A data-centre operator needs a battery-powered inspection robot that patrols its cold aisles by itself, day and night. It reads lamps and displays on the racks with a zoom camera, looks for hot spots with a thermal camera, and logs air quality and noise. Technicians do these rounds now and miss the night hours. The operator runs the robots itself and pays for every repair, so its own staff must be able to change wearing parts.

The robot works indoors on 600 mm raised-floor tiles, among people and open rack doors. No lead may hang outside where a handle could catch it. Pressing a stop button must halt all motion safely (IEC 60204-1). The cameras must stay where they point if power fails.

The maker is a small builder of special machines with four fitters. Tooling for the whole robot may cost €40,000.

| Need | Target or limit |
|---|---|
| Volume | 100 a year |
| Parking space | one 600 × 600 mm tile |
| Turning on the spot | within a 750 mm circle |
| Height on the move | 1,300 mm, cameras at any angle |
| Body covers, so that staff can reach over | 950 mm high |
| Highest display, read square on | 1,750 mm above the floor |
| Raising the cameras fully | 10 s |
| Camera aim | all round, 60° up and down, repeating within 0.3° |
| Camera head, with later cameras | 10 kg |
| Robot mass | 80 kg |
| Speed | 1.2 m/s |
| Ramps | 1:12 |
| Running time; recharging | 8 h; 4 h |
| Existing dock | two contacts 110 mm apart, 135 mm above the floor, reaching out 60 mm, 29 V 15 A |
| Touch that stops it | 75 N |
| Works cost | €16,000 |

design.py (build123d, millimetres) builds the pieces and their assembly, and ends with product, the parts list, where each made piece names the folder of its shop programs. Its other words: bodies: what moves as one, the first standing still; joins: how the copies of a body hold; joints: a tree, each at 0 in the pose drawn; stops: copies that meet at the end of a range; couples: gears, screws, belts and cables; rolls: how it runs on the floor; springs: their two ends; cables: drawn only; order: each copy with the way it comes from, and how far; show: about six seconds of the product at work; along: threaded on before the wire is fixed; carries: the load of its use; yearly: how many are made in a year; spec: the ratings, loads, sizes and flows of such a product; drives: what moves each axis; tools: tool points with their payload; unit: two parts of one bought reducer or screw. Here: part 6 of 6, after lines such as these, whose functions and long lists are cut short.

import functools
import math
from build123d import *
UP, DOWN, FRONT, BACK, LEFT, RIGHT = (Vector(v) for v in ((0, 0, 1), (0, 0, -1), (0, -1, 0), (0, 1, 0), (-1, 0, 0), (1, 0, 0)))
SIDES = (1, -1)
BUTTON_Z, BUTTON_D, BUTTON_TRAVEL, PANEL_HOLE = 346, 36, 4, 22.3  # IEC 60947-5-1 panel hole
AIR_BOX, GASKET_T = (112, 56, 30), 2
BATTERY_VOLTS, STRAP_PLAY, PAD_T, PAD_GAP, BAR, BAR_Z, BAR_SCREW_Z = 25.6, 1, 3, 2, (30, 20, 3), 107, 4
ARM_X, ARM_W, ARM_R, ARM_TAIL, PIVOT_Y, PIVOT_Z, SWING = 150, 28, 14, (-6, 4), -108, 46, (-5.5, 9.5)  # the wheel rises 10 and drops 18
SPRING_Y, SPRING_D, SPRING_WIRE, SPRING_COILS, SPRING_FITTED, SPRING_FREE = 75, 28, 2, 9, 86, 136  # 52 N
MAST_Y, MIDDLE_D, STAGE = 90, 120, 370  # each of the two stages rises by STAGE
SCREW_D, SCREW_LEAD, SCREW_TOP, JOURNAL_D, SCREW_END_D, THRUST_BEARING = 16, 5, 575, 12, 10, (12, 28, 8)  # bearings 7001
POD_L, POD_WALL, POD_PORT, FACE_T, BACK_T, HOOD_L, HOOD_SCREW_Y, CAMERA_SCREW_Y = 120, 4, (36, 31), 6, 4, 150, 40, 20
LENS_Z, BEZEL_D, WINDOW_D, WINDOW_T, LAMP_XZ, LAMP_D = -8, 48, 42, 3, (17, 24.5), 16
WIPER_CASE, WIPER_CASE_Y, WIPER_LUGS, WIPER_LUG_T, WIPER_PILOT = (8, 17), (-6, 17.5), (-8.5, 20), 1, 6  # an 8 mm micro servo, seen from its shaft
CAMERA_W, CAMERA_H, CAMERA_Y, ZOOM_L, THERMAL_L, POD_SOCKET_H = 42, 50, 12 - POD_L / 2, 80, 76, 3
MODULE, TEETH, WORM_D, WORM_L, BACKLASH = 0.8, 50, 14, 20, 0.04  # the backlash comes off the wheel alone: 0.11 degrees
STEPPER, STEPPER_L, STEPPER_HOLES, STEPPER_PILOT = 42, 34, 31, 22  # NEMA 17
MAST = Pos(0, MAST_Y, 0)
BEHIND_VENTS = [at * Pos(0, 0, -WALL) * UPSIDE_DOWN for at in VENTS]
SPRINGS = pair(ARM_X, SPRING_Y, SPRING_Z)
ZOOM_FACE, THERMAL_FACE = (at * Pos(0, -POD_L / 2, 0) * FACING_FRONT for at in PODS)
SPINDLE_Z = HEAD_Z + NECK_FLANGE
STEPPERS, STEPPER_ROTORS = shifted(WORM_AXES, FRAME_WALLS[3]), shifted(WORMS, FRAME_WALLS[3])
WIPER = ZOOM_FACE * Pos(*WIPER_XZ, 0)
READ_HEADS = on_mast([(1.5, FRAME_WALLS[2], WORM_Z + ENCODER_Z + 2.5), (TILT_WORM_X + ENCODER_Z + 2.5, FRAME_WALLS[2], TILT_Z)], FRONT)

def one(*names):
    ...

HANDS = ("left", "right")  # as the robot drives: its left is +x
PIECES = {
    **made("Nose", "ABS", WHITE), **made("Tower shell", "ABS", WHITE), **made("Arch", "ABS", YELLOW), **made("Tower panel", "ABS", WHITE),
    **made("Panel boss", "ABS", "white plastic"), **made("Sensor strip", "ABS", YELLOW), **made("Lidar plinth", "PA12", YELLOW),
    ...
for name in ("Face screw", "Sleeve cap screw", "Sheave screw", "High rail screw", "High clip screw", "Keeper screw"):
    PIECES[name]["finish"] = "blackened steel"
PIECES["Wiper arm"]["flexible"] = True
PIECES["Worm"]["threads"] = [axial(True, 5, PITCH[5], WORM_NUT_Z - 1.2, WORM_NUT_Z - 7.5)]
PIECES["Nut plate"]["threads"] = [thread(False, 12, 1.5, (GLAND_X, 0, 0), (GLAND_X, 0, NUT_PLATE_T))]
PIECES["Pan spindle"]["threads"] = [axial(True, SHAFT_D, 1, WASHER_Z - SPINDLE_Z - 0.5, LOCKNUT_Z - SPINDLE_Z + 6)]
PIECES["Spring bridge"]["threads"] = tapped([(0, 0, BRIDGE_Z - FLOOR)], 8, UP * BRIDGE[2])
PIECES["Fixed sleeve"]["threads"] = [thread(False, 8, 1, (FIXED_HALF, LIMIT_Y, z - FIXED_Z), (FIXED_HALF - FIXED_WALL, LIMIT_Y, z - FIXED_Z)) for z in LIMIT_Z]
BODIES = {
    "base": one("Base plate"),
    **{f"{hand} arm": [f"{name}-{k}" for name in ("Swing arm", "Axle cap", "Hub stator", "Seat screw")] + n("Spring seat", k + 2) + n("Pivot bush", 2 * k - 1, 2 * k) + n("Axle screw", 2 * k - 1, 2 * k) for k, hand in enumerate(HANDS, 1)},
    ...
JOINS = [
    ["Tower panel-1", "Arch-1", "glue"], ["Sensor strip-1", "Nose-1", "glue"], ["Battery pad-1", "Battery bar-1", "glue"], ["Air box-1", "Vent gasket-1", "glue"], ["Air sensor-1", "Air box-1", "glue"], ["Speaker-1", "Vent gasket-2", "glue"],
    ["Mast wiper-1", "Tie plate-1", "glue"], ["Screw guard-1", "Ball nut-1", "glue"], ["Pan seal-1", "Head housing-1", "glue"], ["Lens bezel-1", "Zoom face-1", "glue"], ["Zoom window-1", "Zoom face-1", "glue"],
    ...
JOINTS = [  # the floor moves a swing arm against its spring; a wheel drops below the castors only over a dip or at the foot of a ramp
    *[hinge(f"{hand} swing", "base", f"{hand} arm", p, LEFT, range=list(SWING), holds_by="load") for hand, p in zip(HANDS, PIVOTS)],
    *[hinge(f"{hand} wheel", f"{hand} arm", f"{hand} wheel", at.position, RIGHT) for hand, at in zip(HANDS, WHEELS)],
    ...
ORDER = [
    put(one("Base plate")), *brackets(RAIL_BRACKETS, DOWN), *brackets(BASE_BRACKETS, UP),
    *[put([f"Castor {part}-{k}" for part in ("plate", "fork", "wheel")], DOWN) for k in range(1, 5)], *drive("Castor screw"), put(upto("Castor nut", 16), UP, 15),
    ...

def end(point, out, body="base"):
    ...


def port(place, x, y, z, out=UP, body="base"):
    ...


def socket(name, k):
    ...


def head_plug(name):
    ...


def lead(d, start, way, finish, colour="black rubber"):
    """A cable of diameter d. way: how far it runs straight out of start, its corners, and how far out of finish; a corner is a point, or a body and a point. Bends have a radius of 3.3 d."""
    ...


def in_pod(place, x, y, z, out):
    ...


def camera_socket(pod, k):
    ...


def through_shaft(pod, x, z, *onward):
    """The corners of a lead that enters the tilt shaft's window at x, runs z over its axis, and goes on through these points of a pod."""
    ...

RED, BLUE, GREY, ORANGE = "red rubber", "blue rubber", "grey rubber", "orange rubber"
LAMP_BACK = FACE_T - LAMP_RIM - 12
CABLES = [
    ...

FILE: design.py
    lead(3, socket("Motion controller", 6), [4, 10], port(BEHIND_VENTS[0], 0, 0, GASKET_T + AIR_BOX[2] - 3), GREY),
    lead(3, socket("Computer", 2), [2, 3], port(BEHIND_VENTS[1], 0, 0, GASKET_T + 24)),
    lead(3, port(MAST, 0, 0, SPINDLE_Z + 28, UP, "head"), [36, (5, 39, 1090), 9], head_plug("slip ring")),
    lead(3, port(STEPPERS[0], 0, STEPPER / 2 + 5, STEPPER_L - 7, BACK, "head"), [11, 6], head_plug("pan motor")),
    lead(3, port(STEPPERS[1], 0, STEPPER / 2 + 5, STEPPER_L - 7, BACK, "head"), [11, 6], head_plug("tilt motor")),
    lead(2, end(READ_HEADS[0].position + RIGHT * 4 + FRONT * 1.7, RIGHT, "head"), [8, (7, 110, 1088), (3, 137, 1097), 7], head_plug("pan encoder"), GREY),
    lead(2, end(READ_HEADS[1].position + UP * 4 + FRONT * 1.7, UP, "head"), [7, (17, 137, 1093), 7], head_plug("tilt encoder"), GREY),
    *[lead(2, in_pod(ZOOM_FACE, s * LAMP_XZ[0], LAMP_XZ[1], LAMP_BACK, DOWN), [102, 14], camera_socket(0, k)) for k, s in enumerate(SIDES, 1)],
    lead(2, in_pod(THERMAL_FACE, 0, LAMP_XZ[1], -2, DOWN), [103, 14], camera_socket(1, 1)),
    lead(2, head_plug("wiper"), [14, *through_shaft(0, -4, 2, (-26, 8, 31), (28, 30, 31)), 70], in_pod(WIPER, 0, 0, -WIPER_CASE[1] - POD_SOCKET_H, DOWN)),
    lead(3, head_plug("zoom"), [14, *through_shaft(0, -10, -1.5, (-26, 52, -6)), 17], camera_socket(0, 0)),
    lead(3, head_plug("thermal"), [14, *through_shaft(1, -13, 0, (22, 41, -6)), 19], camera_socket(1, 0)),
]

product = {
    "name": "Data-centre inspection robot",
    "yearly": 100,
    "pieces": PIECES,
    "bodies": BODIES,
    "joins": JOINS,
    "joints": JOINTS,
    "stops": [
        *[{"joint": f"{hand} swing", "at": at, "between": [f"{name}-{k}", f"Arm stop-{k + more}"]} for k, hand in enumerate(HANDS, 1) for at, name, more in zip(SWING, ("Swing arm", "Axle cap"), (2, 0))],
        {"joint": "lift", "at": 0, "between": ["Nut plate-1", "Buffer-1"]}, {"joint": "lift", "at": STAGE, "between": ["Carriage-2", "Buffer-3"]},
        {"joint": "upper lift", "at": 0, "between": ["Inner foot-1", "Buffer-5"]}, {"joint": "upper lift", "at": STAGE, "between": ["Carriage-4", "Buffer-7"]},
        *[{"joint": "stop button", "at": at, "between": one("Stop button", "Stop switch")} for at in (0, BUTTON_TRAVEL)],
    ],
    "couples": [
        {"follows": "ball screw", "drive": "lift", "ratio": -360 / SCREW_LEAD, "between": one("Ball screw", "Ball nut"), "unit": True},
        {"follows": "lift rotor", "drive": "ball screw", "between": one("Motor pulley", "Screw pulley"), "belt": "Lift belt-1"},
        {"follows": "upper lift", "drive": "lift", "ratio": 1, "cable": True},
        {"follows": "pan worm", "drive": "pan", "ratio": -TEETH, "between": ["Worm-1", "Worm wheel-1"]},
        {"follows": "tilt worm", "drive": "tilt", "ratio": TEETH, "between": ["Worm-2", "Worm wheel-2"]},
    ],
    "springs": [{"copy": f"Spring-{k}", "from": [f"{hand} arm", list(p)], "to": ["base", list(p + UP * SPRING_FITTED)]} for k, (hand, p) in enumerate(zip(HANDS, SPRINGS), 1)],
    "rolls": {"along": list(FRONT), "wheels": [[f"{hand} wheel", f"Tyre-{k}"] for k, hand in enumerate(HANDS, 1)] + [[f"castor wheel {k}", f"Castor wheel-{k}"] for k in range(1, 5)]},
    "drives": [
        *[{"joint": f"{hand} wheel", "by": [f"Hub stator-{k}", f"Hub rotor-{k}"], "rated": 6, "peak": 15, "speed": 810, "brake": True} for k, hand in enumerate(HANDS, 1)],
        {"joint": "lift", "by": one("Lift motor", "Lift rotor"), "rated": 650, "peak": 1900, "speed": 50, "brake": True},  # 0.64 Nm on a 5 mm lead at 81%; the head rises twice as fast
        {"joint": "pan", "by": one("Stepper", "Stepper rotor"), "rated": 2.5, "peak": 4, "speed": 40},  # 0.15 Nm at 330 rpm through 50:1 at 35%; the worm locks itself
        {"joint": "tilt", "by": ["Stepper-2", "Stepper rotor-2"], "rated": 2.5, "peak": 4, "speed": 40},
        {"joint": "wiper", "by": one("Wiper motor", "Wiper shaft"), "rated": 0.05, "peak": 0.1, "speed": 180},
    ],
    "tools": [{"on": "Zoom face-1", "at": list((ZOOM_FACE * Pos(0, LENS_Z, FACE_T)).position), "payload_kg": 0.5}],  # it carries only its cameras; this allows for a heavier one
    "carries": [{"on": ["Top plate-1"], "newtons": 50}],  # the mast is rated for 10 kg, of which the head is half
    "cables": CABLES,
    "order": ORDER,
    "show": [
        {"move": {"roll": 500}, "seconds": 1.2},
        {"move": {"lift": STAGE, "pan": 90}, "seconds": 1.6},
        {"move": {"tilt": -45, "wiper": 90}, "seconds": 0.7},
        {"move": {"pan": -90, "tilt": 45, "wiper": 0}, "seconds": 1.3},
        {"move": {"lift": 0, "pan": 0, "tilt": 0}, "seconds": 1.4},
    ],
    "spec": {"size": [564, 566, 1121], "grams": 70000, "volts": BATTERY_VOLTS, "watts": 110, "run_hours": 8},
}
